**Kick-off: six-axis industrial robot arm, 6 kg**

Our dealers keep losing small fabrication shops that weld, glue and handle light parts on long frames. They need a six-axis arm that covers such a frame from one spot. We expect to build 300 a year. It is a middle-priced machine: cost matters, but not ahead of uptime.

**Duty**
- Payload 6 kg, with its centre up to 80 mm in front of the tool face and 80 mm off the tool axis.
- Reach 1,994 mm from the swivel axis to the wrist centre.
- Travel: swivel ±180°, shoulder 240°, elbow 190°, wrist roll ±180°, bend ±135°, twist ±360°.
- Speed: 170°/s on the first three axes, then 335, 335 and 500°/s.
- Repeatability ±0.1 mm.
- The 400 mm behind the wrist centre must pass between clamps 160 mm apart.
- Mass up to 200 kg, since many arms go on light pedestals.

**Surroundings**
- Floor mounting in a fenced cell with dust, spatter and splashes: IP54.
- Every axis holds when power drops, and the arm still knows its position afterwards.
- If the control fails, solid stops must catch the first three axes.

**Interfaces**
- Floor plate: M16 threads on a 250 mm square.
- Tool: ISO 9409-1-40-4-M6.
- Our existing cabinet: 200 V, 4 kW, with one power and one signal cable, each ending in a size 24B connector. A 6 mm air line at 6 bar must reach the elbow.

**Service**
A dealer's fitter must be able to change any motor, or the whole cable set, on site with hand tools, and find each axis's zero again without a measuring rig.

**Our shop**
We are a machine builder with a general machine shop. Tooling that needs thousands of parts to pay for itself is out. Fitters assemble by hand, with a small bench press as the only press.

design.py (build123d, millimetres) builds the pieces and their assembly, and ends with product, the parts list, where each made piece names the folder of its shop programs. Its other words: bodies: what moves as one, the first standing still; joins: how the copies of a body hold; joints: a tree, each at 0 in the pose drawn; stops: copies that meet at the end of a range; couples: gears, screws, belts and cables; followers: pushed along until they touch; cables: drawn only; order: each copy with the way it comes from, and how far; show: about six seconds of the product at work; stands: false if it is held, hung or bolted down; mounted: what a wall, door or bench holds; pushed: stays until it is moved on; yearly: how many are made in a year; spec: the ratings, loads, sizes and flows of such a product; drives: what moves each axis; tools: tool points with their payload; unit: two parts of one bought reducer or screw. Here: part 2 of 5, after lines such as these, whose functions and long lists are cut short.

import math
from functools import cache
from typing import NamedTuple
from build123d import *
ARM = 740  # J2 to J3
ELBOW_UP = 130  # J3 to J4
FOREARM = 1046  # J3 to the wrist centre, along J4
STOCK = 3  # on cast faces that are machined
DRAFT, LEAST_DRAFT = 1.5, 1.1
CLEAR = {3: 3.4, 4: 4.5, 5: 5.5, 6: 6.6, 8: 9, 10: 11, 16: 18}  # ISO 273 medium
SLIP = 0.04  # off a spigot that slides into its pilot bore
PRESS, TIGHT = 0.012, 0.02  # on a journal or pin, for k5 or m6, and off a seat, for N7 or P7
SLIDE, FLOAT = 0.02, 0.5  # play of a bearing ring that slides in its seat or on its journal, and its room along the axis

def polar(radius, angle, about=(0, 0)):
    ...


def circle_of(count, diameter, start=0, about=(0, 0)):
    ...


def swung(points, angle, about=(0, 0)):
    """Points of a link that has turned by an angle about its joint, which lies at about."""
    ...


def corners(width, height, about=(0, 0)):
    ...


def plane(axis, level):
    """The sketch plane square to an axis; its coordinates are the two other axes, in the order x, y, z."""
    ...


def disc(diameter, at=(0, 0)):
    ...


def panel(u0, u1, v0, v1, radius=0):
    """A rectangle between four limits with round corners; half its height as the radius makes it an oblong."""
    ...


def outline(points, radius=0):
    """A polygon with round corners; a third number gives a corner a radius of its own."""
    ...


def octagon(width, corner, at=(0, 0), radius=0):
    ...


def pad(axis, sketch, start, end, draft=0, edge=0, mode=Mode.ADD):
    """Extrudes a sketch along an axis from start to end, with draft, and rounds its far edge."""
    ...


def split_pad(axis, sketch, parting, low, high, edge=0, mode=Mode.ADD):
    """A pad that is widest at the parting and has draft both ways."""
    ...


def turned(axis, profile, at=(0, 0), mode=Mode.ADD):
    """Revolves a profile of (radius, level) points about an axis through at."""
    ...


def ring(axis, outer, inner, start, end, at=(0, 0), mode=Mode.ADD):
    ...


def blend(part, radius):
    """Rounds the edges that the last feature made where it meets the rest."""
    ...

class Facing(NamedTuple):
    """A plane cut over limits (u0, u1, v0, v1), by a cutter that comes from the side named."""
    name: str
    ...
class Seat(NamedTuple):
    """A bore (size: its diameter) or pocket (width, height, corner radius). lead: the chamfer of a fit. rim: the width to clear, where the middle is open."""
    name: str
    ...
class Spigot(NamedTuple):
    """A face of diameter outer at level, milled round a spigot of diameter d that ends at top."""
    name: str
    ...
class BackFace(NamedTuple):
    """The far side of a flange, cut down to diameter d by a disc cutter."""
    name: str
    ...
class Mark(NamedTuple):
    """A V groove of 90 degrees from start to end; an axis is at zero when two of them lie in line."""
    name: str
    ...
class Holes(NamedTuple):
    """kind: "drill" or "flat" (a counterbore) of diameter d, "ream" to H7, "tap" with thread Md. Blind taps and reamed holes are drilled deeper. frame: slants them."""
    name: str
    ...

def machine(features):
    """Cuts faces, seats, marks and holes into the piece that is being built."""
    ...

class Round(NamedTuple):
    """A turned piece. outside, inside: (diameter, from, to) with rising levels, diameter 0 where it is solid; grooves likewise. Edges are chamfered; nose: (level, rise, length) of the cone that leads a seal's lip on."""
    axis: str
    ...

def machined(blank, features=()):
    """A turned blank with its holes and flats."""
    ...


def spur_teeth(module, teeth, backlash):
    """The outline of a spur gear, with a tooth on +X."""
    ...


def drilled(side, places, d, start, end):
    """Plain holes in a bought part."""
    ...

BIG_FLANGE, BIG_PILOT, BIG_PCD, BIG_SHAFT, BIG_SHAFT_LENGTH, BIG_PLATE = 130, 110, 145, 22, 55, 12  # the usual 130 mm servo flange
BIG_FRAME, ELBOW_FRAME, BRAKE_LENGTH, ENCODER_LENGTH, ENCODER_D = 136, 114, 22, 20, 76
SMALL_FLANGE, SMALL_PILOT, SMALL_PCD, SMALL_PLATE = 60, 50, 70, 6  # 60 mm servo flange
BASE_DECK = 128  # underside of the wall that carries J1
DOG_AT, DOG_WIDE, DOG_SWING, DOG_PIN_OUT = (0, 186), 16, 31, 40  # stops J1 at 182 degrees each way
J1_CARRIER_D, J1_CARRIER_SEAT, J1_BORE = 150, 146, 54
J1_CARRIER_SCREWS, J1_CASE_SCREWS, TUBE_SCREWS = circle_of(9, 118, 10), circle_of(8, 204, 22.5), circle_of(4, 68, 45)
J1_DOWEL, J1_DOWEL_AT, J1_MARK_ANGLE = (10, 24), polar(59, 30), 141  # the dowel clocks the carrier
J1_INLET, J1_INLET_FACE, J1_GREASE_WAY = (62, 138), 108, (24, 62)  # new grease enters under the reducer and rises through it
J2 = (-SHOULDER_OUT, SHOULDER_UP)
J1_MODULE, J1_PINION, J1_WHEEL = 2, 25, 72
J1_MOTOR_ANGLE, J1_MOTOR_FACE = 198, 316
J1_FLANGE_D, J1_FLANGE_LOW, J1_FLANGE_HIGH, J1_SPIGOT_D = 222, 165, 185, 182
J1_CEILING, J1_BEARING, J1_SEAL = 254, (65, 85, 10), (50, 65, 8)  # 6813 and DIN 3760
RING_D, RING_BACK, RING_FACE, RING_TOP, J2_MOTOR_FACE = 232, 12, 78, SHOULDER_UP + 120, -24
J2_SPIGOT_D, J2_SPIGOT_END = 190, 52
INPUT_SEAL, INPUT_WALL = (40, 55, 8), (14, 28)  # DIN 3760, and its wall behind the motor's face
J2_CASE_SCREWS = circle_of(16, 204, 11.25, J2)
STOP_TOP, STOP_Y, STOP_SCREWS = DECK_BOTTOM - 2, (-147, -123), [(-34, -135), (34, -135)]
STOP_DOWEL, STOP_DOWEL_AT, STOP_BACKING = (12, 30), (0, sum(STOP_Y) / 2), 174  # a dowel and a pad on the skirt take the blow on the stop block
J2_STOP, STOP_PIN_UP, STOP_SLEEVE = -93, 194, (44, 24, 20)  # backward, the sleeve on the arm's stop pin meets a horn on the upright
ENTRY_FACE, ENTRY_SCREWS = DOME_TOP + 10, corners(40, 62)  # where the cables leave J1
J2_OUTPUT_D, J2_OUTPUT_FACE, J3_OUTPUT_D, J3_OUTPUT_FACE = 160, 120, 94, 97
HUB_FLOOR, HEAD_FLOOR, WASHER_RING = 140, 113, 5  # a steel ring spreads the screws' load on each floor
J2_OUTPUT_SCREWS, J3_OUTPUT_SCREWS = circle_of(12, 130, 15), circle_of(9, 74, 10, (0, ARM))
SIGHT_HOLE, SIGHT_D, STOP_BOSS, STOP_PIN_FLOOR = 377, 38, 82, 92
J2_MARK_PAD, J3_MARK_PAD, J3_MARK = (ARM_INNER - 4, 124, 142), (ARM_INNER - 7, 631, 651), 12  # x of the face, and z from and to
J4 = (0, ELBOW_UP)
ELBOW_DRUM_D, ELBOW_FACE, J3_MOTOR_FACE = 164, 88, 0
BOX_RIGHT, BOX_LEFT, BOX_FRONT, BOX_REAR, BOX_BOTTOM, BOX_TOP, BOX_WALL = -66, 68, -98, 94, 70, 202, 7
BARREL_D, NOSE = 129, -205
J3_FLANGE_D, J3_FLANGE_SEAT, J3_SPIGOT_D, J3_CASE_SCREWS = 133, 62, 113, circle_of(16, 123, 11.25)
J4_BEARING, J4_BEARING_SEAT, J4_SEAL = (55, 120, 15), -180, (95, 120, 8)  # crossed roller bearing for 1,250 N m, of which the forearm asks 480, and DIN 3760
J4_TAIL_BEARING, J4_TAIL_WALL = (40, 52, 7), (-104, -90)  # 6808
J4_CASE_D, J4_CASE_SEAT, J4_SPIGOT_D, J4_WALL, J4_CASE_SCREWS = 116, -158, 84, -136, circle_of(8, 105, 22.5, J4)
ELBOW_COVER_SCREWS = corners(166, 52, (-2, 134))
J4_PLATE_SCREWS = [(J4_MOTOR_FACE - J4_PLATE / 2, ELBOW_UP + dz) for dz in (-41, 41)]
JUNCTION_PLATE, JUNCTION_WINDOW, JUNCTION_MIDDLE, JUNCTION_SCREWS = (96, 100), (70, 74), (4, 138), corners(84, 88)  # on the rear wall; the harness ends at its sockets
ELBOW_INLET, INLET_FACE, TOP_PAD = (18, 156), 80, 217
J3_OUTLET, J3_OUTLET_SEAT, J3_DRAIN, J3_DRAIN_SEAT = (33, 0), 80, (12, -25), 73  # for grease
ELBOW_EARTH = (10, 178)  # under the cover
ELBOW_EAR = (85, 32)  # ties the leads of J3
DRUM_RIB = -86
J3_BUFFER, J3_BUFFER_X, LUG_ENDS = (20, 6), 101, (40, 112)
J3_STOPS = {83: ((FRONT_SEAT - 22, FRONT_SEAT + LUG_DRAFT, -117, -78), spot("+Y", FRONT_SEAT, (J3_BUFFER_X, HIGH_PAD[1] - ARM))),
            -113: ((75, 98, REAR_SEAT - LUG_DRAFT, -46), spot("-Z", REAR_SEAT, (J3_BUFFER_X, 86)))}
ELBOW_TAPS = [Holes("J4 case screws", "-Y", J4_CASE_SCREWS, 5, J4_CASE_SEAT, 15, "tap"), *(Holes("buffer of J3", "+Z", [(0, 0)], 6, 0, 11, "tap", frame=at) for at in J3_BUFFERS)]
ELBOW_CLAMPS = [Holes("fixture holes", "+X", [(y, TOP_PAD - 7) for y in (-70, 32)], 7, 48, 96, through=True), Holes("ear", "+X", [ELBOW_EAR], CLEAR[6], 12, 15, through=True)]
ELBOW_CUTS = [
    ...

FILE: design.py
    Holes("earth screw", "-X", [ELBOW_EARTH], 5, BOX_RIGHT, 10, "tap"),
    Holes("J4 motor plate screws", "-X", J4_PLATE_SCREWS, 4, BOX_RIGHT, 11.5, "tap"),
    Seat("J3 motor face", "-X", [(0, 0)], (136, 136, 16), J3_MOTOR_FACE - STOCK - 1, J3_MOTOR_FACE, rim=36),
    Seat("pilot of the J3 motor", "-X", [(0, 0)], BIG_PILOT, J3_MOTOR_FACE, J3_MOTOR_FACE + 7, 0.8, 12),
    Seat("room of the motor's hub", "-X", [(0, 0)], 70, J3_MOTOR_FACE + INPUT_WALL[0] - STOCK, J3_MOTOR_FACE + INPUT_WALL[0], rim=16),
    Seat("seat of the J3 seal", "-X", [(0, 0)], INPUT_SEAL[1], J3_MOTOR_FACE + INPUT_WALL[0], J3_MOTOR_FACE + INPUT_WALL[0] + INPUT_SEAL[2], 0.8, 8),
    Holes("J3 motor screws", "-X", circle_of(4, BIG_PCD, 45), 8, J3_MOTOR_FACE, 18, "tap"),
    Facing("nose", "-Y", NOSE, (-70, 70, ELBOW_UP - 70, ELBOW_UP + 70)),
    Seat("pilot of the J4 bearing and seal", "-Y", [J4], J4_BEARING[1], NOSE, J4_BEARING_SEAT + FLOAT, 0.8, 8),
    Seat("room of the J4 reducer", "-Y", [J4], J4_CASE_D + 1, J4_BEARING_SEAT + FLOAT, J4_CASE_SEAT, rim=21),
    Seat("pilot of the J4 case", "-Y", [J4], J4_SPIGOT_D, J4_CASE_SEAT, J4_WALL + 1, 0.8, 6),
    Seat("seat of the input's bearing", "-Y", [J4], J4_TAIL_BEARING[1] + SLIDE, J4_TAIL_WALL[0], J4_TAIL_WALL[0] + 2 + J4_TAIL_BEARING[2] + FLOAT, 0.5, 6),
    Seat("face of the junction plate", "+Y", [JUNCTION_MIDDLE], (JUNCTION_PLATE[0] + 12, JUNCTION_PLATE[1] + 12, 10), BOX_REAR + STOCK, BOX_REAR, rim=24),
    Holes("junction plate screws", "+Y", [(JUNCTION_MIDDLE[0] + u, JUNCTION_MIDDLE[1] + v) for u, v in JUNCTION_SCREWS], 4, BOX_REAR, BOX_WALL + 4, "tap", True),
    Holes("seat of the J3 grease outlet", "+Y", [J3_OUTLET], 20, J3_OUTLET_SEAT + 3, 3, "flat"),
    Holes("J3 grease outlet", "+Y", [J3_OUTLET], 12, J3_OUTLET_SEAT, 13, "tap"),
    Holes("J3 outlet passage", "+Y", [J3_OUTLET], 8, J3_OUTLET_SEAT - 14, 16, through=True),
    Holes("seat of the drain", "+Y", [J3_DRAIN], 20, J3_DRAIN_SEAT + 9, 9, "flat"),
    Holes("drain of the motor's room", "+Y", [J3_DRAIN], 12, J3_DRAIN_SEAT, 12.5, "tap"),
    Holes("drain passage", "+Y", [J3_DRAIN], 6, J3_DRAIN_SEAT - 15, 28),
    Facing("top pad", "+Z", TOP_PAD, (-52, 52, -84, 46)),
    Holes("wire feeder screws", "+Z", corners(64, 80, (0, -20)), 6, TOP_PAD, 12, "tap"),
    Mark("zero of J4", "+Z", ELBOW_UP + BARREL_D / 2, (0, NOSE - 3), (0, NOSE + 14), 1.2),
    Mark("zero of J3", "-Z", DRUM_RIB + 1.5, (60, J3_MARK), (82, J3_MARK), 1.5),
]


@cache
def elbow_outside():
    r = ELBOW_DRUM_D / 2
    with BuildPart() as part:
        # hood over the J3 motor, which rises to the barrel
        hood = outline([(-72, -46), (-101, -34), (-103, 0), (-152, 68), (-152, 120), (60, 120), (60, 0)], 7)
        pad("X", hood, 0, BOX_RIGHT + 1, DRAFT, 5)
        pad("X", hood, 0, 56, DRAFT, 5)
        pad("X", outline([(-70, -60), (-70, 70, 15), (90, 70), (90, -60)], 6), J3_MOTOR_FACE - STOCK, BOX_RIGHT - 5, -DRAFT, mode=Mode.SUBTRACT)
        loft([plane("X", 50) * outline([(-71, -42), (-98, -32), (-100, 0), (-70, 42), (-40, 0)], 6), plane("X", ELBOW_FACE - 4) * outline([(-66, -40), (-74, -30), (-78, 0), (-66, 40), (-40, 0)], 6)])
        turned("X", [(0, J3_MOTOR_FACE - STOCK), (r + 1, J3_MOTOR_FACE - STOCK), (r + 1, 0), (r - 1, ELBOW_FACE + STOCK), (0, ELBOW_FACE + STOCK)])
        for y, z in circle_of(4, BIG_PCD, 45):
            pad("X", disc(28, (y, z)), J3_MOTOR_FACE - STOCK, 60, 2, 5)
            blend(part, 2)
        box = panel(BOX_FRONT, BOX_REAR, BOX_BOTTOM, BOX_TOP + 1, 14)
        with BuildPart():
            pad("X", box, 0, BOX_RIGHT - STOCK, LEAST_DRAFT)
            split(bisect_by=Plane((BOX_RIGHT, BOX_FRONT, 177), z_dir=(3, 0.8, -2.2)))  # facet on the front corner
        pad("X", box, 0, BOX_LEFT, LEAST_DRAFT, 10)
        with BuildPart():
            turned("Y", [(0, NOSE - 6), (BARREL_D / 2, NOSE - 6), (BARREL_D / 2, BOX_FRONT + 6), (0, BOX_FRONT + 6)], J4)
            split_pad("X", panel(NOSE - STOCK - 0.5, 0, 0, 2 * ELBOW_UP), 0, -80, 80, mode=Mode.INTERSECT)
        split_pad("X", panel(-78, 40, BOX_TOP - 8, TOP_PAD + STOCK, 3), 0, -48, 48, 1.5)
        blend(part, 3)
        split_pad("X", panel(ELBOW_EAR[0] - 20, ELBOW_EAR[0] + 9, ELBOW_EAR[1] - 9, ELBOW_EAR[1] + 9, 8), 0, -STOCK, 12)
        blend(part, 5)
        pad("X", disc(68, ELBOW_INLET), BOX_LEFT - 12, INLET_FACE + STOCK, 2)
        blend(part, 5)
        for angle, ((y0, y1, z0, z1), _) in J3_STOPS.items():
            pad("X", outline(swung([(y0, z0), (y1, z0), (y1, z1), (y0, z1)], -angle), 4), *LUG_ENDS, LEAST_DRAFT, 2)
        (x, z), (wide, high) = JUNCTION_MIDDLE, JUNCTION_PLATE
        split_pad("X", panel(BOX_REAR - 6, BOX_REAR + STOCK, z - high / 2 - 1, z + high / 2 + 1), 0, x - wide / 2 - 1, x + wide / 2 + 1)
        split_pad("X", panel(J3_MARK - 10, J3_MARK + 10, DRUM_RIB, -70, 3), 0, J3_MOTOR_FACE - STOCK, 80, 1)  # rib under the drum
    return part.part


@cache
def elbow_rooms():
    """The room of J4 and its motor, and that of the J3 reducer, run out through their openings."""
    x, bore = J3_MOTOR_FACE, J4_CASE_D / 2 - STOCK
    with BuildPart() as upper:
        front, rear, low, high = J4_TAIL_WALL[1], BOX_REAR - BOX_WALL, BOX_BOTTOM + 10, BOX_TOP - BOX_WALL
        pad("X", outline([(front, low), (rear, low), (rear, high), (front, high, 36)], 12), BOX_RIGHT + 15, BOX_LEFT - BOX_WALL, edge=6)
        (across, up), (wide, tall) = JUNCTION_MIDDLE, JUNCTION_WINDOW
        split_pad("X", panel(rear - 15, BOX_REAR + 30, up - tall / 2, up + tall / 2), 0, across - wide / 2, across + wide / 2, 6)
        pad("X", panel(-72, 64, ELBOW_UP - 33, ELBOW_UP + 33, 8), BOX_RIGHT + 20, BOX_RIGHT - 30)
        turned("Y", [(0, NOSE - 35), (bore, NOSE - 35), (bore, J4_CASE_SEAT - STOCK), (J4_SPIGOT_D / 2 - STOCK, J4_CASE_SEAT - STOCK), (J4_SPIGOT_D / 2 - STOCK, J4_WALL), (54, J4_WALL, 5),
                     (54, J4_TAIL_WALL[0], 5), (23, J4_TAIL_WALL[0]), (23, J4_TAIL_WALL[1] + 5), (0, J4_TAIL_WALL[1] + 5)], J4)
        pad("X", outline([(-86, -24), (-94, -24), (-96, 2), (-138, 62), (-138, 95), (-106, 95), (-106, 60), (-78, 60), (-78, 30), (-86, 0)], 3), BOX_RIGHT + 10, 46)  # hollow of the hood
        pad("X", disc(40, ELBOW_INLET), BOX_LEFT - 15, INLET_FACE + 25)
    with BuildPart() as lower:
        turned("X", [(0, x - 30), (47, x - 30), (47, x + INPUT_WALL[0] - STOCK, 3), (23, x + INPUT_WALL[0] - STOCK), (23, x + INPUT_WALL[1]), (J3_SPIGOT_D / 2 - STOCK, x + INPUT_WALL[1], 5),
                     (J3_SPIGOT_D / 2 - STOCK, J3_FLANGE_SEAT + STOCK), (J3_FLANGE_D / 2 - 2, J3_FLANGE_SEAT + STOCK), (J3_FLANGE_D / 2 - 2, ELBOW_FACE + 30), (0, ELBOW_FACE + 30)])
    return upper.part, lower.part


def make_elbow_housing():
    with BuildPart() as part:
        add(elbow_outside())
        add(elbow_rooms(), mode=Mode.SUBTRACT)
        machine(ELBOW_CLAMPS + ELBOW_CUTS + ELBOW_TAPS)
    return part.part


COVER_DEPTH, COVER_WALL, COVER_FLANGE = 34, 4, 6
COVER_CORNERS = [(-78, 90), (-60, BOX_BOTTOM + 2), (56, BOX_BOTTOM + 2), (74, 90), (74, BOX_TOP - 2), (-15, BOX_TOP - 2), (-78, 180)]
ELBOW_COVER_CUTS = [
    Facing("joint face", "+X", BOX_RIGHT, (BOX_FRONT, BOX_REAR, BOX_BOTTOM - 4, BOX_TOP + 4), 2),
    Holes("screws", "+X", ELBOW_COVER_SCREWS, CLEAR[4], BOX_RIGHT, COVER_FLANGE, through=True),
    Holes("screw seats", "-X", ELBOW_COVER_SCREWS, 8, BOX_RIGHT - COVER_FLANGE, 1, "flat"),
]


def cover_section(inset, radius):
    with BuildSketch(mode=Mode.PRIVATE) as sketch:
        Polygon(*COVER_CORNERS, align=None)
        if inset:
            offset(amount=-inset, kind=Kind.INTERSECTION)
        fillet(sketch.vertices(), radius)
    return sketch.sketch


def cover_dome(inset):
    steps = ((BOX_RIGHT + 2, inset, 12 - inset), (BOX_RIGHT - COVER_DEPTH + 14 + inset / 2, inset + 1.2, 11 - inset), (BOX_RIGHT - COVER_DEPTH + inset, 13 + inset / 2, 5))
    with BuildPart(mode=Mode.PRIVATE) as part:
        loft([plane("X", x) * cover_section(cut, r) for x, cut, r in steps], ruled=True)
    return part.part


@cache
def elbow_cover_outside():
    with BuildPart() as part:
        add(cover_dome(0))
        pad("X", panel(-93, 89, 96, 172, 8), BOX_RIGHT + 2, BOX_RIGHT - COVER_FLANGE, 2, 1.5)
    return part.part


def make_elbow_cover():
    with BuildPart() as part:
        add(elbow_cover_outside())
        add(cover_dome(COVER_WALL), mode=Mode.SUBTRACT)
        machine(ELBOW_COVER_CUTS)
    return part.part


# ---------------------------------------------------------------- forearm tube (on J4, y from J3)
TUBE_D, TUBE_WALL, TUBE_REAR, TUBE_FRONT, TUBE_FLANGE = 86, 5, -223, -572, 12
REAR_FLANGE_D, FRONT_FLANGE_D, TUBE_PILOT = 129, 123, 80
TUBE_REAR_SCREWS, TUBE_FRONT_SCREWS, TUBE_PIN = circle_of(8, 113), circle_of(8, 107, 22.5), polar(56.5, 202.5)
FORK_PIN, FLANGE_DOWEL, FORK_SPIGOT = polar(53.5, 45), (6, 16), 4  # the dowel clocks the fork
GRIP_THICK, GRIP_ROOM = 5, 4.2  # a rubber disc, squeezed under the fork's spigot, grips the wrist's leads
TUBE_CUTS = [
    Facing("rear face", "+Y", TUBE_REAR, (-72, 72, -72, 72), 4),
    Seat("rear pilot", "+Y", [(0, 0)], TUBE_PILOT, TUBE_REAR, TUBE_REAR - 5, 0.8, 8),
    BackFace("back of the rear flange", "+Y", TUBE_D + 10, REAR_FLANGE_D, TUBE_REAR - TUBE_FLANGE),
    Holes("rear screws", "+Y", TUBE_REAR_SCREWS, CLEAR[5], TUBE_REAR, TUBE_FLANGE + 2, through=True),
    Holes("dowel", "+Y", [TUBE_PIN], FLANGE_DOWEL[0], TUBE_REAR, TUBE_FLANGE + 2, "ream", True),
    Facing("front face", "-Y", TUBE_FRONT, (-72, 72, -72, 72), 4),
    Seat("front pilot", "-Y", [(0, 0)], TUBE_PILOT, TUBE_FRONT, TUBE_FRONT + FORK_SPIGOT + GRIP_ROOM, 0.8, 8),
    BackFace("back of the front flange", "-Y", TUBE_D + 10, FRONT_FLANGE_D, TUBE_FRONT + TUBE_FLANGE),
    Holes("front screws", "-Y", TUBE_FRONT_SCREWS, 5, TUBE_FRONT, TUBE_FLANGE + 2, "tap", True),
    Holes("fork dowel", "-Y", [FORK_PIN], FLANGE_DOWEL[0], TUBE_FRONT, FLANGE_DOWEL[1] / 2, "ream"),
]


def cast_flange(diameter, back, face):
    """A flange on the tube with stock and draft on both faces, and a fillet at its root."""
    away, r = math.copysign(1, back - face), TUBE_D / 2
    with BuildPart(mode=Mode.PRIVATE) as flange:
        pad("Y", disc(diameter), face - away, back + 4 * away)
        split_pad("Z", panel(-diameter, diameter, *sorted((face, back + 2.5 * away))), 0, -0.6 * diameter, 0.6 * diameter, mode=Mode.INTERSECT)
        turned("Y", [(0, back), (r + 4.5, back), (r + 4.5, back + 3 * away), (r + 0.7, back + 6 * away, 5), (r - 1, back + 13 * away), (0, back + 13 * away)])
    add(flange.part)


@cache
def tube_outside():
    with BuildPart() as part:
        pad("Y", disc(TUBE_D), TUBE_REAR - 2, TUBE_FRONT + 2)
        cast_flange(REAR_FLANGE_D, TUBE_REAR - TUBE_FLANGE, TUBE_REAR + 4)
        cast_flange(FRONT_FLANGE_D, TUBE_FRONT + TUBE_FLANGE, TUBE_FRONT - 4)
    return part.part


@cache
def tube_room():
    with BuildPart() as part:
        pad("Y", disc(TUBE_D - 2 * TUBE_WALL), TUBE_REAR + 45, TUBE_FRONT - 45)
    return part.part


def make_forearm_tube():
    with BuildPart() as part:
        add(tube_outside())
        add(tube_room(), mode=Mode.SUBTRACT)
        machine(TUBE_CUTS)
    return part.part


# ---------------------------------------------------------------- wrist fork (from the wrist centre)
FORK_HIGH, FORK_WIDE, FORK_LONG, FORK_RIM, FORK_WALL = 96, 106, 282, 12, 5  # FORK_LONG: between the centres of its round ends
FORK_JOINT = FOREARM + TUBE_FRONT
CHEEK_GAP, SWING_GAP, GAP_END = 64, 78, 100
BELT_FLOOR, MOTOR_LEDGE, MOTOR_WINDOW = 45, 39, 64
J6_BELT, J5_BELT, WRIST_PLATE = 150, 250, 4  # centre distances of HTD 400-5M and 600-5M
WAVE_CASE_D, WAVE_PILOT, WAVE_OUTPUT_D, WAVE_CASE_SCREWS, WAVE_OUTPUT_SCREWS = 63, 50, 42, circle_of(8, 56, 22.5), circle_of(8, 33, 22.5)  # size 17
J5_CASE_SEAT, J5_OUTPUT_FACE, CARTRIDGE_SCREWS = -38, -28, circle_of(4, 60, 45)
WRIST_COVER_SCREWS = [(FORK_LONG * k / 3, z) for k in range(4) for z in (-41.5, 41.5)] + [(-41.5, 0), (FORK_LONG + 41.5, 0)]
PLATE_SCREWS = (77, 36)  # about each wrist motor
WAVE_DOWEL, WAVE_DOWEL_AT, WAVE_DOWEL_PROUD = (3, 8), (16.5, 0), 3  # pressed into what each size 17 output carries, and low enough to pass between the cheeks; its head slides into the output
J5_MARK_PAD = -FORK_HIGH / 2 - 0.5
FORK_CUTS = [
    *(f for side, sign, motor in (("+X", 1, J6_BELT), ("-X", -1, J5_BELT)) for f in (
        Facing("cover face", side, sign * FORK_WIDE / 2, (-FORK_HIGH / 2 - 4, FORK_LONG + FORK_HIGH / 2 + 4, -FORK_HIGH / 2 - 4, FORK_HIGH / 2 + 4), 4),
        Seat("seat of the motor plate", side, [(motor, 0)], (98, 66, 9), sign * FORK_WIDE / 2, sign * MOTOR_LEDGE),
        Holes("motor plate screws", side, corners(*PLATE_SCREWS, (motor, 0)), 4, sign * MOTOR_LEDGE, 11, "tap", True),
        Holes("cover screws", side, WRIST_COVER_SCREWS, 4, sign * FORK_WIDE / 2, 9, "tap"))),
    Seat("seat of the cross cartridge", "+X", [(0, 0)], 70, BELT_FLOOR + 4, BELT_FLOOR - 2, rim=16),
    Seat("pilot of the cross cartridge", "+X", [(0, 0)], WAVE_PILOT, BELT_FLOOR - 2, CHEEK_GAP / 2 - 4, 0.5, 6),
    Holes("cartridge screws", "+X", CARTRIDGE_SCREWS, 4, BELT_FLOOR - 2, 8, "tap"),
    Seat("room of the J5 reducer", "-X", [(0, 0)], WAVE_CASE_D + 1, -BELT_FLOOR - 4, J5_CASE_SEAT, rim=14),
    Seat("pilot of the J5 reducer", "-X", [(0, 0)], WAVE_PILOT, J5_CASE_SEAT, -CHEEK_GAP / 2 + 4, 0.5, 6),
    Holes("J5 case screws", "-X", WAVE_CASE_SCREWS, 3, J5_CASE_SEAT, 8, "tap", True),
    Facing("end of the spigot", "+Y", FORK_JOINT + FORK_SPIGOT, (-70, 70, -70, 70), 4),
    Spigot("flange", "+Y", TUBE_PILOT - SLIP, FRONT_FLANGE_D, FORK_JOINT + FORK_SPIGOT, FORK_JOINT),
    BackFace("back of the flange", "+Y", TUBE_D + 10, FRONT_FLANGE_D, FORK_JOINT - TUBE_FLANGE),
    Holes("flange screws", "+Y", TUBE_FRONT_SCREWS, CLEAR[5], FORK_JOINT, TUBE_FLANGE + 2, through=True),
    Holes("dowel", "+Y", [FORK_PIN], FLANGE_DOWEL[0], FORK_JOINT, TUBE_FLANGE + 2, "ream", True),
    Facing("pad of the zero mark", "-Y", J5_MARK_PAD, (CHEEK_GAP / 2 - 4, FORK_WIDE / 2 + 4, -20, 20), 2),
    Mark("zero of J5", "-Y", J5_MARK_PAD, (CHEEK_GAP / 2 - 2, 0), (FORK_WIDE / 2 + 2, 0)),
]


def oblong(radius):
    return panel(-radius, FORK_LONG + radius, -radius, radius, radius)


@cache
def fork_outside():
    r, half = FORK_HIGH / 2, FORK_WIDE / 2 + STOCK
    with BuildPart() as part:
        pad("X", oblong(r), -half - 1, half + 1)
        split_pad("Z", panel(-half, half, -80, FORK_JOINT), 0, -60, 60, mode=Mode.INTERSECT)
        pad("Y", disc(TUBE_D), FORK_LONG, FORK_JOINT - 2)
        blend(part, 2.5)
        cast_flange(FRONT_FLANGE_D, FORK_JOINT - TUBE_FLANGE, FORK_JOINT + 7.5)
        pad("Z", panel(-CHEEK_GAP / 2, CHEEK_GAP / 2, -80, GAP_END, 6), -60, 60, mode=Mode.SUBTRACT)
        with BuildPart(mode=Mode.SUBTRACT):
            pad("Z", panel(-SWING_GAP / 2, SWING_GAP / 2, -80, GAP_END, 6), -60, 60)
            pad("X", disc(FORK_HIGH + 1), -60, 60, mode=Mode.SUBTRACT)
        split_pad("Z", panel(CHEEK_GAP / 2 + 0.5, half - 0.5, J5_MARK_PAD - 2, -40), 0, -14, 14)
        for sign in (1, -1):
            pad("Z", panel(-34, 34, 180, 272, 30), sign * (r - 1), sign * (r + 1.5), 30)
    return part.part


@cache
def fork_room():
    """The motor room, the neck and the belt wells, run out through their openings."""
    r = FORK_HIGH / 2
    with BuildPart() as part:
        pad("X", outline([(GAP_END + 6, -r + FORK_WALL, 6), (FORK_LONG + 36, -r + FORK_WALL, 34), (FORK_LONG + 36, r - FORK_WALL, 34), (GAP_END + 6, r - FORK_WALL, 6)]), -30, 30)
        pad("Y", disc(TUBE_D - 2 * FORK_WALL - 4), FORK_LONG + 20, FORK_JOINT + 45)
        for motor in (J6_BELT, J5_BELT):
            pad("X", panel(motor - MOTOR_WINDOW / 2, motor + MOTOR_WINDOW / 2, -MOTOR_WINDOW / 2, MOTOR_WINDOW / 2, 5), -50, 50)
        pad("X", disc(WAVE_PILOT - 2 * STOCK), -50, 50)
        for sign in (1, -1):
            pad("X", oblong(r - FORK_RIM), sign * BELT_FLOOR, sign * (FORK_WIDE / 2 + 25))
    return part.part


def make_wrist_fork():
    with BuildPart() as part:
        add(fork_outside())
        add(fork_room(), mode=Mode.SUBTRACT)
        machine(FORK_CUTS)
    return part.part


WRIST_COVER_DEPTH, WRIST_COVER_FLANGE, DOME_RADIUS = 16, 4, 35  # the cored ceiling clears the pulleys' flanges by 2.3
WRIST_COVER_CUTS = [
    Facing("joint face", "-X", 0, (-FORK_HIGH / 2 - 4, FORK_LONG + FORK_HIGH / 2 + 4, -FORK_HIGH / 2 - 4, FORK_HIGH / 2 + 4), 2),
    Holes("screws", "-X", WRIST_COVER_SCREWS, CLEAR[4], 0, WRIST_COVER_FLANGE, through=True),
    Holes("screw seats", "+X", WRIST_COVER_SCREWS, 8, WRIST_COVER_FLANGE, 0.5, "flat"),
]


@cache
def wrist_cover_outside():
    with BuildPart() as part:
        pad("X", oblong(FORK_HIGH / 2), -2, WRIST_COVER_FLANGE, 2, 1)
        pad("X", oblong(DOME_RADIUS), WRIST_COVER_FLANGE, WRIST_COVER_DEPTH, 8, 8)
        fillet(part.faces().filter_by(Plane.YZ).sort_by(Axis.X)[1].inner_wires()[0].edges(), 1.2)
    return part.part


@cache
def wrist_cover_room():
    with BuildPart() as part:
        pad("X", oblong(DOME_RADIUS - 3), -2, WRIST_COVER_DEPTH - 3.5, 8, 5)
    return part.part


def make_wrist_cover():
    with BuildPart() as part:
        add(wrist_cover_outside())
        add(wrist_cover_room(), mode=Mode.SUBTRACT)
        machine(WRIST_COVER_CUTS)
    return part.part


# ---------------------------------------------------------------- tilting body and output unit (from the wrist centre)
TILT_D, TILT_WIDE, TILT_FACE, SQUARE, SQUARE_THICK = 94, 60, -60, 74, 8
HOUSING_D, HOUSING_END, HOUSING_SCREWS = 73, -93, corners(60, 60)
HOUSING_PILOT, GEAR_ROOM_D = 68, 43
TILT_BEARING = (35, 47, 7)  # 6807
CARTRIDGE_D, J6_CARTRIDGE_SEAT, J6_CARTRIDGE_SCREWS = 30, -48, circle_of(4, 39, 45)
TILT_PLUG, TILT_PLUG_FACE = (6, -22), -51

TILT_CUTS = [
    Seat("right side", "-X", [(0, 0)], TILT_D + 10, -TILT_WIDE / 2 - STOCK - 1, -TILT_WIDE / 2),
    Seat("pilot of the J5 output", "-X", [(0, 0)], WAVE_OUTPUT_D, -TILT_WIDE / 2, J5_OUTPUT_FACE, 0.5),
    Holes("J5 output screws", "-X", WAVE_OUTPUT_SCREWS, CLEAR[3], J5_OUTPUT_FACE, 12, through=True),
    Holes("J5 dowel", "-X", [WAVE_DOWEL_AT], WAVE_DOWEL[0], J5_OUTPUT_FACE, WAVE_DOWEL[1] - WAVE_DOWEL_PROUD, "ream"),
    Seat("left side", "+X", [(0, 0)], TILT_D + 10, TILT_WIDE / 2 + STOCK + 1, TILT_WIDE / 2),
    Seat("seat of the bearing", "+X", [(0, 0)], TILT_BEARING[1] - TIGHT, TILT_WIDE / 2, TILT_WIDE / 2 - TILT_BEARING[2], 0.5),
    Seat("gear room", "+X", [(0, 0)], GEAR_ROOM_D, TILT_WIDE / 2 - TILT_BEARING[2], J5_OUTPUT_FACE + 8),
    Facing("square flange", "-Z", TILT_FACE, (-42, 42, -42, 42), 5),
    Seat("pilot of the output housing", "-Z", [(0, 0)], HOUSING_PILOT, TILT_FACE, TILT_FACE + 3, 0.5),
    Seat("seat of the J6 cartridge", "-Z", [(0, 0)], 48, TILT_FACE + 3, J6_CARTRIDGE_SEAT),
    Seat("pilot of the J6 cartridge", "-Z", [(0, 0)], CARTRIDGE_D, J6_CARTRIDGE_SEAT, -13, 0.5),
    Holes("cartridge screws", "-Z", J6_CARTRIDGE_SCREWS, 3, J6_CARTRIDGE_SEAT, 8, "tap"),
    Holes("housing screws", "-Z", HOUSING_SCREWS, 4, TILT_FACE, 9, "tap", True),
    Holes("seat of the grease plug", "-Y", [TILT_PLUG], 24, TILT_PLUG_FACE, 2, "flat"),
    Holes("grease plug", "-Y", [TILT_PLUG], 12, TILT_PLUG_FACE + 2, 13, "tap"),
    Holes("grease passage", "-Y", [TILT_PLUG], 8, TILT_PLUG_FACE + 17, 25, through=True),
    Mark("zero of J5", "-Y", -TILT_D / 2 - 0.5, (16, 0), (TILT_WIDE / 2 + 2, 0), 1.5),
]


@cache
def tilt_outside():
    half = TILT_WIDE / 2 + STOCK
    with BuildPart() as part:
        pad("X", disc(TILT_D), -half - 1, half + 1)
        split_pad("Y", panel(-half, half, -60, 60), 0, -60, 60, mode=Mode.INTERSECT)
        split_pad("Y", panel(-29, 29, TILT_FACE - 1, -12, 12), 0, -30, 30, 9)
        blend(part, 3)
        split_pad("Y", panel(-SQUARE / 2, SQUARE / 2, TILT_FACE - STOCK - 2, TILT_FACE + 7, 4), 0, -SQUARE / 2, SQUARE / 2, 3)
        blend(part, 2)
        pad("Y", panel(-12, 22, -36, 20, 4), -25, -TILT_D / 2 - 1, 3, 2)
        blend(part, 3)
        pad("Y", disc(21, TILT_PLUG), -35, TILT_PLUG_FACE, 3)
        blend(part, 3)
    return part.part


@cache
def tilt_room():
    """The gear room as it is cored."""
    with BuildPart() as part:
        pad("X", disc(GEAR_ROOM_D - 2 * STOCK), TILT_WIDE / 2 + 40, J5_OUTPUT_FACE + 8 + STOCK, edge=3)
    return part.part


def make_tilting_body():
    with BuildPart() as part:
        add(tilt_outside())
        add(tilt_room(), mode=Mode.SUBTRACT)
        machine(TILT_CUTS)
    return part.part


# ---------------------------------------------------------------- bought motors (shaft along +z, flange face at z = 0)
MOTOR_RING = (106.8, 2)


@cache
def make_motor_frame(length):
    with BuildPart() as part:
        pad("Z", octagon(BIG_FLANGE, 7, radius=3), 0, -BIG_PLATE)
        with BuildSketch(mode=Mode.PRIVATE) as body:
            add(octagon(BIG_FLANGE - 4, 24, radius=2))
            with Locations(*circle_of(4, BIG_PCD + 3, 45)):
                Circle(11, mode=Mode.SUBTRACT)
        pad("Z", body.sketch, -BIG_PLATE, -length)
        turned("Z", [(0, 0), (BIG_PILOT / 2 - SLIP / 2, 0), (BIG_PILOT / 2 - SLIP / 2, 5), (BIG_PILOT / 2 - 1, 6), (0, 6)])
        pad("X", panel(-16, 16, -80, -32, 2), -60, -63.6)  # rating plate
        pad("Y", panel(-20, 20, 4 - length, 44 - length, 4), -60, -68)  # socket of the power plug
        pad("Y", disc(28, (0, 24 - length)), -68, -80)
        ring("Z", BIG_PILOT + 2, MOTOR_RING[0], 1.3, 4, mode=Mode.SUBTRACT)
        drilled("+Z", circle_of(4, BIG_PCD, 45), CLEAR[8], 0, -BIG_PLATE)
        turned("Z", [(0, 6), (15.1, 6), (15.1, -20), (33, -20), (33, 14 - length), (12.6, 14 - length), (12.6, -length), (0, -length)], mode=Mode.SUBTRACT)
    return part.part


@cache
def make_motor_brake():
    with BuildPart() as part:
        turned("Z", [(12.6, 0), (53, 0), (52, -BRAKE_LENGTH + 2, 10), (ENCODER_D / 2, -BRAKE_LENGTH), (12.6, -BRAKE_LENGTH)])
        with BuildPart(mode=Mode.PRIVATE) as fin:
            pad("Y", outline([(36, 0), (62, 0), (60, -BRAKE_LENGTH - 1, 14), (39, -BRAKE_LENGTH - 3), (39, -BRAKE_LENGTH + 2), (36, -BRAKE_LENGTH + 2)]), -2, 2)
        with PolarLocations(0, 24, 7.5):
            add(fin.part)
    return part.part


@cache
def make_motor_encoder():
    with BuildPart() as part:
        turned("Z", [(12.6, 0), (ENCODER_D / 2, 0), (ENCODER_D / 2 - 1, -ENCODER_LENGTH, 3), (0, -ENCODER_LENGTH), (0, -10), (12.6, -10)])
        pad("Y", disc(14, (0, -11)), -30, -48)  # socket of the encoder plug
    return part.part


MOTOR_SHOULDER, KEY_SIZE, KEY_AT = 7, (6, 32), 32  # DIN 6885 A
SHAFT_END = [Holes("end screw", "+Z", [(0, 0)], 6, BIG_SHAFT_LENGTH, 18, "tap")]
KEYWAY = BIG_SHAFT / 2 + 2.8


def key_outline():
    return panel(-KEY_SIZE[1] / 2, KEY_SIZE[1] / 2, -KEY_SIZE[0] / 2, KEY_SIZE[0] / 2, KEY_SIZE[0] / 2).rotate(Axis.Z, 90).translate((0, KEY_AT))


@cache
def make_motor_rotor(length):
    with BuildPart() as part:
        Round("Z", [(25, -length - BRAKE_LENGTH - 9.9, 14.1 - length), (65, 14.1 - length, -20.1), (30, -20.1, MOTOR_SHOULDER), (BIG_SHAFT - 0.02, MOTOR_SHOULDER, BIG_SHAFT_LENGTH)]).build()
        pad("X", key_outline(), BIG_SHAFT / 2 - 3.5, BIG_SHAFT, mode=Mode.SUBTRACT)
        machine(SHAFT_END)
    return part.part


@cache
def make_key():
    with BuildPart() as part:
        pad("X", key_outline(), BIG_SHAFT / 2 - 3.5, BIG_SHAFT / 2 + 2.5)
    return part.part


@cache
def make_angle_plug(d):
    """A round plug with a coupling nut for a socket of diameter d; the lead leaves along +X."""
    with BuildPart() as part:
        turned("Z", [(d / 2, -8), (0.62 * d, -8), (0.62 * d, 6), (0.54 * d, 7), (0.54 * d, 8 + d, 0.4 * d), (0, 8 + d), (0, 0), (d / 2, 0)])
        turned("X", [(0, 0), (0.42 * d, 0), (0.42 * d, 0.9 * d), (0.3 * d, 1.2 * d), (0, 1.2 * d)], (0, 7 + d / 2))
    return part.part


J4_MOTOR_SIZE, WRIST_MOTOR_SIZE = (88, 14, 30), (76, 8, 22)  # length, shaft diameter, shaft length
FLAT = 0.5  # depth of the flats under set screws


@cache
def make_small_motor(length, shaft, _):
    with BuildPart() as part:
        pad("Z", octagon(SMALL_FLANGE, 2), 0, -SMALL_PLATE)
        pad("Z", octagon(SMALL_FLANGE, 17), -SMALL_PLATE, 16 - length)
        pad("Z", disc(46), 16 - length, -length, 3, 3)  # encoder cap
        pad("Z", panel(-9, 9, 18, 30, 2), 16 - length, 2 - length)  # socket with the lead's keyed plug in it
        Round("Z", [(SMALL_PILOT - SLIP, -1, 3)]).build()
        drilled("+Z", circle_of(4, SMALL_PCD, 45), CLEAR[4], 0, -SMALL_PLATE)
        turned("Z", [(0, 3), (shaft / 2 + 0.05, 3), (shaft / 2 + 0.05, -10), (14, -10), (14, 26 - length), (0, 26 - length)], mode=Mode.SUBTRACT)
    return part.part


@cache
def make_small_rotor(length, shaft, out):
    with BuildPart() as part:
        Round("Z", [(27.6, 26.1 - length, -10.1), (shaft - 0.02, -10.1, out)]).build()
        pad("Z", panel(shaft / 2 - FLAT, shaft, -shaft, shaft), 8, out, mode=Mode.SUBTRACT)
    return part.part


# ---------------------------------------------------------------- bought reducers: case, output and input of each
RUN = 0.1  # between the parts of one unit


def o_ring_groove(d, start, cord):
    """The groove in a spigot of diameter d that squeezes an O-ring by a fifth."""
    return (round(d - 1.6 * cord, 1), start, start + 1.35 * cord)


J1_RING, J2_RING, J3_RING, J4_RING, TUBE_RING = (o_ring_groove(*g) for g in ((J1_SPIGOT_D, 196, 3), (J2_SPIGOT_D, 62, 3), (J3_SPIGOT_D, 48, 2), (J4_SPIGOT_D, -151, 2), (J1_BORE, 137, 2)))
J1_CASE = Round("Z", [(J1_SPIGOT_D, 152, J1_FLANGE_LOW), (J1_FLANGE_D, J1_FLANGE_LOW, J1_FLANGE_HIGH), (J1_SPIGOT_D - SLIP, J1_FLANGE_HIGH, 210)],
                [(J1_CARRIER_D + RUN, 152, 166), (164, 166, 198), (J1_CARRIER_D + RUN, 198, 210)], [J1_RING])
J1_CARRIER = Round("Z", [(J1_CARRIER_D - SLIP, J1_CARRIER_SEAT, 166 + RUN), (164 - RUN, 166 + RUN, 198 - RUN), (J1_CARRIER_D - SLIP, 198 - RUN, 214)], [(J1_BORE, J1_CARRIER_SEAT, 183), (78, 183, 193), (70 + RUN, 193, 214)])
J1_CARRIER_TAPS = [Holes("screws", "-Z", J1_CARRIER_SCREWS, 10, J1_CARRIER_SEAT, 20, "tap")]
WHEEL_SEAT, WHEEL_FACE, WHEEL_PILOT, WHEEL_SCREWS = 230, 20, 66, circle_of(6, 82)
J1_CENTRE = Round("Z", [(78 - RUN, 183 + RUN, 193 - RUN), (70, 193 - RUN, 217), (96, 217, WHEEL_SEAT), (WHEEL_PILOT - SLIP, WHEEL_SEAT, WHEEL_SEAT + 4)], [(J1_BORE, 183 + RUN, WHEEL_SEAT + 4)])
J1_CENTRE_TAPS = [Holes("screws", "+Z", WHEEL_SCREWS, 5, WHEEL_SEAT, 13, "tap", True)]

J2_FLANGE_FACE, J3_FLANGE_FACE, FACE_RING = 100, 78, (48, 2)
J2_CASE = Round("X", [(J2_SPIGOT_D - SLIP, J2_SPIGOT_END, RING_FACE), (222, RING_FACE, J2_FLANGE_FACE), (186, J2_FLANGE_FACE, 113)], [(J2_OUTPUT_D + RUN, J2_SPIGOT_END, 68), (174, 68, 100), (J2_OUTPUT_D + RUN, 100, 113)], [J2_RING])
J2_OUTPUT = Round("X", [(J2_OUTPUT_D - SLIP, 50, 68 + RUN), (174 - RUN, 68 + RUN, 100 - RUN), (J2_OUTPUT_D - SLIP, 100 - RUN, J2_OUTPUT_FACE)], [(26 + RUN, 50, J2_OUTPUT_FACE)])
J2_OUTPUT_TAPS = [Holes("screws", "+X", J2_OUTPUT_SCREWS, 10, J2_OUTPUT_FACE, 18, "tap")]
J3_CASE = Round("X", [(J3_SPIGOT_D - SLIP, 40, J3_FLANGE_SEAT), (J3_FLANGE_D, J3_FLANGE_SEAT, J3_FLANGE_FACE), (110, J3_FLANGE_FACE, 90)], [(J3_OUTPUT_D + RUN, 40, 56), (102, 56, 80), (J3_OUTPUT_D + RUN, 80, 90)], [J3_RING])
J3_OUTPUT = Round("X", [(J3_OUTPUT_D - SLIP, 38, 56 + RUN), (102 - RUN, 56 + RUN, 80 - RUN), (J3_OUTPUT_D - SLIP, 80 - RUN, J3_OUTPUT_FACE)], [(42, 38, 66), (26 + RUN, 66, J3_OUTPUT_FACE)])
J3_OUTPUT_TAPS = [Holes("screws", "+X", [(y, z - ARM) for y, z in J3_OUTPUT_SCREWS], 8, J3_OUTPUT_FACE, 17, "tap")]
J2_INPUT, J3_INPUT = (122, 92), (90, 72)  # tip of the input gear and seat of its screw, from the motor's face

# The J4 reducer has no output bearing of its own: its case lies under the outer ring of the roll bearing, and its output under the inner ring
J4_BEARING_FACE, J4_BEARING_SPLIT, J4_BEARING_HEADS = J4_BEARING_SEAT - J4_BEARING[2], 85, 5.4
J4_OUTPUT_D, J4_INPUT_FACE, J4_BORE = 76, -132, 30
J4_OUTPUT_SCREWS, J4_INPUT_SCREWS = circle_of(8, 65, 22.5), circle_of(4, 50, 45)
J4_CASE = Round("Y", [(J4_CASE_D, J4_BEARING_SEAT, J4_CASE_SEAT), (J4_SPIGOT_D - SLIP, J4_CASE_SEAT, -141)],
                [(J4_BEARING_SPLIT + 5, J4_BEARING_SEAT, -178), (J4_OUTPUT_D + RUN, -178, -163), (70 + RUN, -163, -150), (58 + RUN, -150, -141)], [J4_RING])
J4_OUTPUT = Round("Y", [(J4_BEARING[0] - SLIP, J4_BEARING_SEAT - 4, J4_BEARING_SEAT), (J4_OUTPUT_D - SLIP, J4_BEARING_SEAT, -163 - RUN), (70 - SLIP, -163 - RUN, -151)],
                  [(J4_BORE, J4_BEARING_SEAT - 4, -163), (64 + RUN, -163, -151)])
J4_OUTPUT_TAPS = [Holes("screws", "-Y", J4_OUTPUT_SCREWS, 5, J4_BEARING_SEAT, 12, "tap")]
J4_WAVE = Round("Y", [(64, -163 + RUN, -150 - RUN), (58, -150 - RUN, J4_INPUT_FACE)], [(J4_BORE, -163 + RUN, J4_INPUT_FACE - 3), (40, J4_INPUT_FACE - 3, J4_INPUT_FACE)])
J4_WAVE_TAPS = [Holes("screws", "+Y", J4_INPUT_SCREWS, 3, J4_INPUT_FACE, 8, "tap")]

WAVE_SEAT, WAVE_LENGTH, WAVE_HEADS = 10, 22, 19  # size 17, from the output face toward the input
WAVE_CASE = Round("Z", [(WAVE_PILOT - SLIP, 4, WAVE_SEAT), (WAVE_CASE_D, WAVE_SEAT, WAVE_LENGTH)], [(WAVE_OUTPUT_D + RUN, 4, 8), (46, 8, 14), (WAVE_OUTPUT_D + RUN, 14, 19), (20 + RUN, 19, WAVE_LENGTH)], edge=0.3)
WAVE_OUTPUT = Round("Z", [(WAVE_OUTPUT_D - SLIP, 0, 8 + RUN), (46 - RUN, 8 + RUN, 14 - RUN), (WAVE_OUTPUT_D - SLIP, 14 - RUN, 18.5)], [(20, 0, 9), (26 + RUN, 9, 18.5)], edge=0.3)
WAVE_OUTPUT_TAPS = [Holes("screws", "-Z", WAVE_OUTPUT_SCREWS, 3, 0, 7.5, "tap")]
WRIST_SHAFT = 8


def make_j1_case():
    return machined(J1_CASE, [Holes("screws", "-Z", J1_CASE_SCREWS, CLEAR[10], J1_FLANGE_LOW, 20, "flat")])


def dowel_hole(side, level, at, dowel, spare=0):
    """Takes half of a dowel's length."""
    return Holes("dowel", side, [at], dowel[0], level, dowel[1] / 2 + spare, "flat")


def make_j1_carrier():
    grease = Holes("grease port", "-Z", [J1_GREASE_WAY], 6, J1_CARRIER_SEAT, J1_CARRIER.outside[-1][2] - J1_CARRIER_SEAT, "flat")
    return machined(J1_CARRIER, [*J1_CARRIER_TAPS, grease, dowel_hole("-Z", J1_CARRIER_SEAT, J1_DOWEL_AT, J1_DOWEL, 1)])


def make_j1_centre_gear():
    return machined(J1_CENTRE, J1_CENTRE_TAPS)


def make_j2_case():
    return machined(J2_CASE, [Holes("screws", "+X", [(y - J2[0], z - J2[1]) for y, z in J2_CASE_SCREWS], CLEAR[8], J2_FLANGE_FACE, J2_FLANGE_FACE - RING_FACE, "flat")])


def make_j3_case():
    return machined(J3_CASE, [Holes("screws", "+X", J3_CASE_SCREWS, CLEAR[5], J3_FLANGE_FACE, J3_FLANGE_FACE - J3_FLANGE_SEAT, "flat")])


def make_j4_case():
    return machined(J4_CASE, [Holes("screws", "-Y", about_middle(J4_CASE_SCREWS), CLEAR[5], J4_BEARING_SEAT, J4_CASE_SEAT - J4_BEARING_SEAT, "flat")])


def make_roll_bearing_ring(outer):
    bore, d, wide = J4_BEARING
    sizes, places = ((d - SLIDE, J4_BEARING_SPLIT + RUN), about_middle(J4_CASE_SCREWS)) if outer else ((J4_BEARING_SPLIT, bore), J4_OUTPUT_SCREWS)
    holes = [Holes("screws", "-Y", places, CLEAR[5], J4_BEARING_FACE, wide, "flat")] + [Holes("heads", "-Y", places, 9.5, J4_BEARING_FACE, J4_BEARING_HEADS, "flat")] * outer
    return machined(Round("Y", *([(size, J4_BEARING_FACE, J4_BEARING_SEAT)] for size in sizes)), holes)


def make_j4_output():
    return machined(J4_OUTPUT, J4_OUTPUT_TAPS)


def make_j4_wave():
    return machined(J4_WAVE, J4_WAVE_TAPS)


def make_cycloid_output(blank, taps, dowel_at, dowel):
    face = blank.outside[-1][2]
    with BuildPart() as part:
        add(machined(blank, [*taps, dowel_hole("+X", face, dowel_at, dowel)]))
        ring("X", FACE_RING[0] + 2.7 * FACE_RING[1], FACE_RING[0], face - 0.8 * FACE_RING[1], face, mode=Mode.SUBTRACT)
    return part.part


def make_input_gear(tip, seat):
    with BuildPart() as part:
        Round("Z", [(INPUT_SEAL[0], MOTOR_SHOULDER, 64), (26, 64, tip)], [(BIG_SHAFT, MOTOR_SHOULDER, BIG_SHAFT_LENGTH + 2), (CLEAR[6], BIG_SHAFT_LENGTH + 2, seat), (11, seat, tip)],
              nose=(MOTOR_SHOULDER, 1.6, 5)).build()  # DIN 3760 lead-in
        pad("Z", panel(0, KEYWAY, -KEY_SIZE[0] / 2 - 0.01, KEY_SIZE[0] / 2 + 0.01), MOTOR_SHOULDER, BIG_SHAFT_LENGTH, mode=Mode.SUBTRACT)
    return part.part


@cache
def make_wave_case():
    return machined(WAVE_CASE, [Holes("screws", "+Z", WAVE_CASE_SCREWS, CLEAR[3], WAVE_LENGTH, WAVE_LENGTH - WAVE_SEAT, "flat"), Holes("heads", "+Z", WAVE_CASE_SCREWS, 6, WAVE_LENGTH, WAVE_LENGTH - WAVE_HEADS, "flat")])


@cache
def make_wave_output():
    return machined(WAVE_OUTPUT, [*WAVE_OUTPUT_TAPS, dowel_hole("-Z", 0, WAVE_DOWEL_AT, WAVE_DOWEL, 1)])


def make_j5_wave():
    with BuildPart() as part:
        Round("Z", [(26, 9 + RUN, 19 - RUN), (20, 19 - RUN, WAVE_LENGTH + 1), (WRIST_SHAFT - 0.02, WAVE_LENGTH + 1, 33)], edge=0.3).build()
        pad("Z", panel(WRIST_SHAFT / 2 - FLAT, 6, -4, 4), WAVE_LENGTH + 2, 33, mode=Mode.SUBTRACT)
    return part.part


def make_j6_wave():
    with BuildPart() as part:
        Round("Z", [(26, 9 + RUN, 19 - RUN), (20, 19 - RUN, WAVE_LENGTH)], [(CLEAR[4], 9 + RUN, 12), (WRIST_SHAFT, 12, WAVE_LENGTH)], edge=0.3).build()
        pad("Z", panel(WRIST_SHAFT / 2 - FLAT + 0.02, 6, -4, 4), 11, WAVE_LENGTH - 1)  # drives by a flat
    return part.part


# ---------------------------------------------------------------- drive of J1
BACKLASH, TUBE_BORE = 0.08, 42
WHEEL = Round("Z", [(J1_MODULE * (J1_WHEEL + 2), WHEEL_SEAT, WHEEL_SEAT + WHEEL_FACE), (70, WHEEL_SEAT + WHEEL_FACE, J1_CEILING), (J1_BEARING[0] + PRESS, J1_CEILING, J1_CEILING + J1_BEARING[2])],
              [(WHEEL_PILOT, WHEEL_SEAT, WHEEL_SEAT + 5), (J1_BORE, WHEEL_SEAT + 5, J1_CEILING + J1_BEARING[2])])
WHEEL_CUTS = [Holes("screw heads", "+Z", WHEEL_SCREWS, 9.5, WHEEL_SEAT + WHEEL_FACE, 9, "flat"), Holes("screws", "+Z", WHEEL_SCREWS, CLEAR[5], WHEEL_SEAT + WHEEL_FACE - 9, WHEEL_FACE - 9, through=True)]
PINION_END = J1_MOTOR_FACE - WHEEL_SEAT + 1  # from the motor's face
PINION = Round("Z", [(38, MOTOR_SHOULDER, PINION_END - WHEEL_FACE - 2), (J1_MODULE * (J1_PINION + 2), PINION_END - WHEEL_FACE - 2, PINION_END)], [(BIG_SHAFT, MOTOR_SHOULDER, PINION_END)])
END_DISC = Round("Z", [(BIG_SHAFT - 0.2, PINION_END - 3, PINION_END), (34, PINION_END, PINION_END + 4)], [(CLEAR[6], PINION_END - 3, PINION_END + 4)])
CABLE_TUBE = Round("Z", [(80, BASE_DECK - 6, BASE_DECK), (J1_BORE - SLIP, BASE_DECK, 162), (J1_SEAL[0], 162, ENTRY_FACE - 2)], [(TUBE_BORE, BASE_DECK - 6, ENTRY_FACE - 2)], [TUBE_RING], 1,
                   (ENTRY_FACE - 2, 1.8, 5))  # DIN 3760 lead-in
BUSH_SEAT, BUSH_FLANGE, BUSH_SCREWS = BASE_DECK - 6, 3, circle_of(4, 68)
CABLE_TUBE_CUTS = [Holes("screws", "-Z", TUBE_SCREWS, CLEAR[5], BUSH_SEAT, 6, through=True), Holes("bush screws", "-Z", BUSH_SCREWS, 3, BUSH_SEAT, 7.5, "tap", True)]
TUBE_BUSH = Round("Z", [(80, BUSH_SEAT - BUSH_FLANGE, BUSH_SEAT), (TUBE_BORE - 0.3, BUSH_SEAT, ENTRY_FACE - 1)], [(36, BUSH_SEAT - BUSH_FLANGE, ENTRY_FACE - 1)], edge=0.8)  # lines the whole tube; the cables slide in it
TUBE_BUSH_CUTS = [Holes(name, "-Z", places, d, BUSH_SEAT - BUSH_FLANGE, BUSH_FLANGE, through=True) for name, places, d in (("screws", BUSH_SCREWS, CLEAR[3]), ("heads of the tube's screws", TUBE_SCREWS, 9.5))]


def cut_teeth(teeth, start, end):
    with BuildPart(mode=Mode.PRIVATE) as gaps:
        pad("Z", disc(J1_MODULE * (teeth + 4)), start, end)
        pad("Z", spur_teeth(J1_MODULE, teeth, BACKLASH), start, end, mode=Mode.SUBTRACT)
    add(gaps.part, mode=Mode.SUBTRACT)


def make_j1_wheel():
    with BuildPart() as part:
        add(machined(WHEEL, WHEEL_CUTS))
        cut_teeth(J1_WHEEL, *WHEEL.outside[0][1:])
    return part.part


def make_j1_pinion():
    with BuildPart() as part:
        PINION.build()
        cut_teeth(J1_PINION, *PINION.outside[1][1:])
        pad("Z", panel(0, KEYWAY, -KEY_SIZE[0] / 2, KEY_SIZE[0] / 2), MOTOR_SHOULDER, PINION_END, mode=Mode.SUBTRACT)
    return part.part


def make_end_disc():
    return machined(END_DISC)


def make_cable_tube():
    return machined(CABLE_TUBE, CABLE_TUBE_CUTS)


def make_tube_bush():
    return machined(TUBE_BUSH, TUBE_BUSH_CUTS)


# ---------------------------------------------------------------- stops of J1 and J2, and the washer rings of the arm
STOP_BAR = 24
STOP_CUTS = [Holes("screws", "+Z", STOP_SCREWS, CLEAR[8], STOP_TOP, STOP_BAR, through=True), Holes("dowel", "+Z", [STOP_DOWEL_AT], STOP_DOWEL[0], STOP_TOP, STOP_DOWEL[1] / 2 + 1, "ream")]
DOG_THICK, DOG_LENGTH = 14, 65  # so long that the block always meets its flank, wherever it was left
STOP_PIN_HEAD = STOP_BOSS - STOP_SLEEVE[2]
STOP_PIN = Round("X", [(28, STOP_PIN_HEAD - 3, STOP_PIN_HEAD), (STOP_SLEEVE[1] - SLIP, STOP_PIN_HEAD, STOP_PIN_FLOOR)])
STOP_PIN_SEAT = STOP_PIN_HEAD + 7.5  # under its screw's head
STOP_PIN_CUTS = [Holes("screw head", "-X", [(0, 0)], 17, STOP_PIN_HEAD - 3, STOP_PIN_SEAT - STOP_PIN_HEAD + 3, "flat"), Holes("screw", "-X", [(0, 0)], CLEAR[10], STOP_PIN_SEAT, STOP_PIN_FLOOR - STOP_PIN_SEAT, through=True)]
WASHER_RINGS = {"J2": (152, 108, 10, J2_OUTPUT_SCREWS), "J3": (93, 55, 8, [(y, z - ARM) for y, z in J3_OUTPUT_SCREWS])}  # outside, inside, screws
DOG_CUTS = [Holes("pivot", "+Z", [(0, 0)], 10, DOG_THICK, DOG_THICK + 2, "ream", True)]


def stop_outline():
    half = [(46, STOP_TOP, 1), (46, STOP_TOP - STOP_BAR, 1), (18, STOP_TOP - STOP_BAR, 6.5), (18, 176, 2), (9, 176, 6.5), (9, 153, 2)]
    return outline(half + [(-x, z, r) for x, z, r in half[::-1]])


def make_stop_block():
    with BuildPart() as part:
        pad("Y", stop_outline(), *STOP_Y)
        machine(STOP_CUTS)
    return part.part


def dog_outline():
    half = [(DOG_WIDE / 2, -DOG_LENGTH, 2), (DOG_WIDE / 2, -15, 6), (12, -7, 6), (12, 11, 10)]
    return outline(half + [(-x, y, r) for x, y, r in half[::-1]])


def make_stop_dog():
    with BuildPart() as part:
        pad("Z", dog_outline(), 0, DOG_THICK)
        machine(DOG_CUTS)
    return part.part


def make_stop_pin():
    return machined(STOP_PIN, STOP_PIN_CUTS)


def washer_ring_outline(joint):
    outer, inner, m, places = WASHER_RINGS[joint]
    return disc(outer) - [disc(inner), *(disc(CLEAR[m], at) for at in places)]


def make_j2_washer_ring():
    with BuildPart() as part:
        pad("Z", washer_ring_outline("J2"), 0, WASHER_RING)
    return part.part


def make_j3_washer_ring():
    with BuildPart() as part:
        pad("Z", washer_ring_outline("J3"), 0, WASHER_RING)
    return part.part


# ---------------------------------------------------------------- toothed belts, HTD 5M
BELT_PITCH, BELT_WIDE, BELT_BACK, TOOTH_FACE, PULLEY_FLANGE = 5, 9, 1.7, 10, 2.2
GROOVE_DEEP, GROOVE_RADIUS, GROOVE_FLANK, TIP_RADIUS = 2.2, 1.6, 7, 0.5  # ISO 13050 H5M groove
WRIST_TEETH, J4_SMALL_TEETH, J4_LARGE_TEETH = 20, 22, 36
WRIST_BELT_X, J4_BELT_Y = 51, -51  # where the teeth begin, on the motor's side


def pulley_d(teeth):
    return round(teeth * BELT_PITCH / math.pi - 1.14, 2)


def pulley_blank(teeth, bore, hub=0):
    """Teeth from z = 0, a flange under them."""
    steps = [(hub, -PULLEY_FLANGE - 9, -PULLEY_FLANGE)] * bool(hub) + [(round(pulley_d(teeth)) + 5, -PULLEY_FLANGE, 0), (pulley_d(teeth), 0, TOOTH_FACE)]
    return Round("Z", steps, [(bore, steps[0][1], TOOTH_FACE)], edge=0.3)


PULLEYS = {"wrist": (WRIST_TEETH, WRIST_SHAFT, 0), "small": (J4_SMALL_TEETH, J4_MOTOR_SIZE[1], 0), "large": (J4_LARGE_TEETH, J4_TAIL_BEARING[0], 54)}  # teeth, bore, hub


def set_screw_hole(teeth, bore, hub):
    outer = (hub or pulley_d(teeth)) / 2
    return Holes("set screw", "+X", [(0, -PULLEY_FLANGE - 4.5 if hub else TOOTH_FACE / 2)], 4, outer, outer - bore / 2 + 2.2, "tap", True)


def pulley_outline(teeth):
    """Round-bottomed grooves with opening flanks, and teeth with rounded tips; a groove lies on +X."""
    outer = pulley_d(teeth) / 2
    middle = (outer - GROOVE_DEEP + GROOVE_RADIUS, 0)
    with BuildSketch(mode=Mode.PRIVATE) as groove:
        with BuildLine():
            left, right = (polar(GROOVE_RADIUS, side * (90 + GROOVE_FLANK), middle) for side in (1, -1))
            ThreePointArc(left, (outer - GROOVE_DEEP, 0), right)
            Polyline(right, polar(2, -GROOVE_FLANK, right), polar(2, GROOVE_FLANK, left), left)
        make_face()
    with BuildSketch(mode=Mode.PRIVATE) as sketch:
        Circle(outer)
        with PolarLocations(0, teeth):
            add(groove.sketch, mode=Mode.SUBTRACT)
        fillet([v for v in sketch.vertices() if Vector(v).length > outer - 0.01], TIP_RADIUS)
    return sketch.sketch


@cache
def make_pulley(kind):
    teeth, bore, hub = PULLEYS[kind]
    with BuildPart() as part:
        add(machined(pulley_blank(teeth, bore, hub), [set_screw_hole(teeth, bore, hub)]))
        with BuildSketch() as grooves:
            Circle(pulley_d(teeth) / 2 + 1)
            add(pulley_outline(teeth), mode=Mode.SUBTRACT)
        extrude(grooves.sketch, TOOTH_FACE, mode=Mode.SUBTRACT)
    return part.part


def make_wrist_pulley():
    return make_pulley("wrist")


def make_j4_motor_pulley():
    return make_pulley("small")


def make_j4_driven_pulley():
    return make_pulley("large")
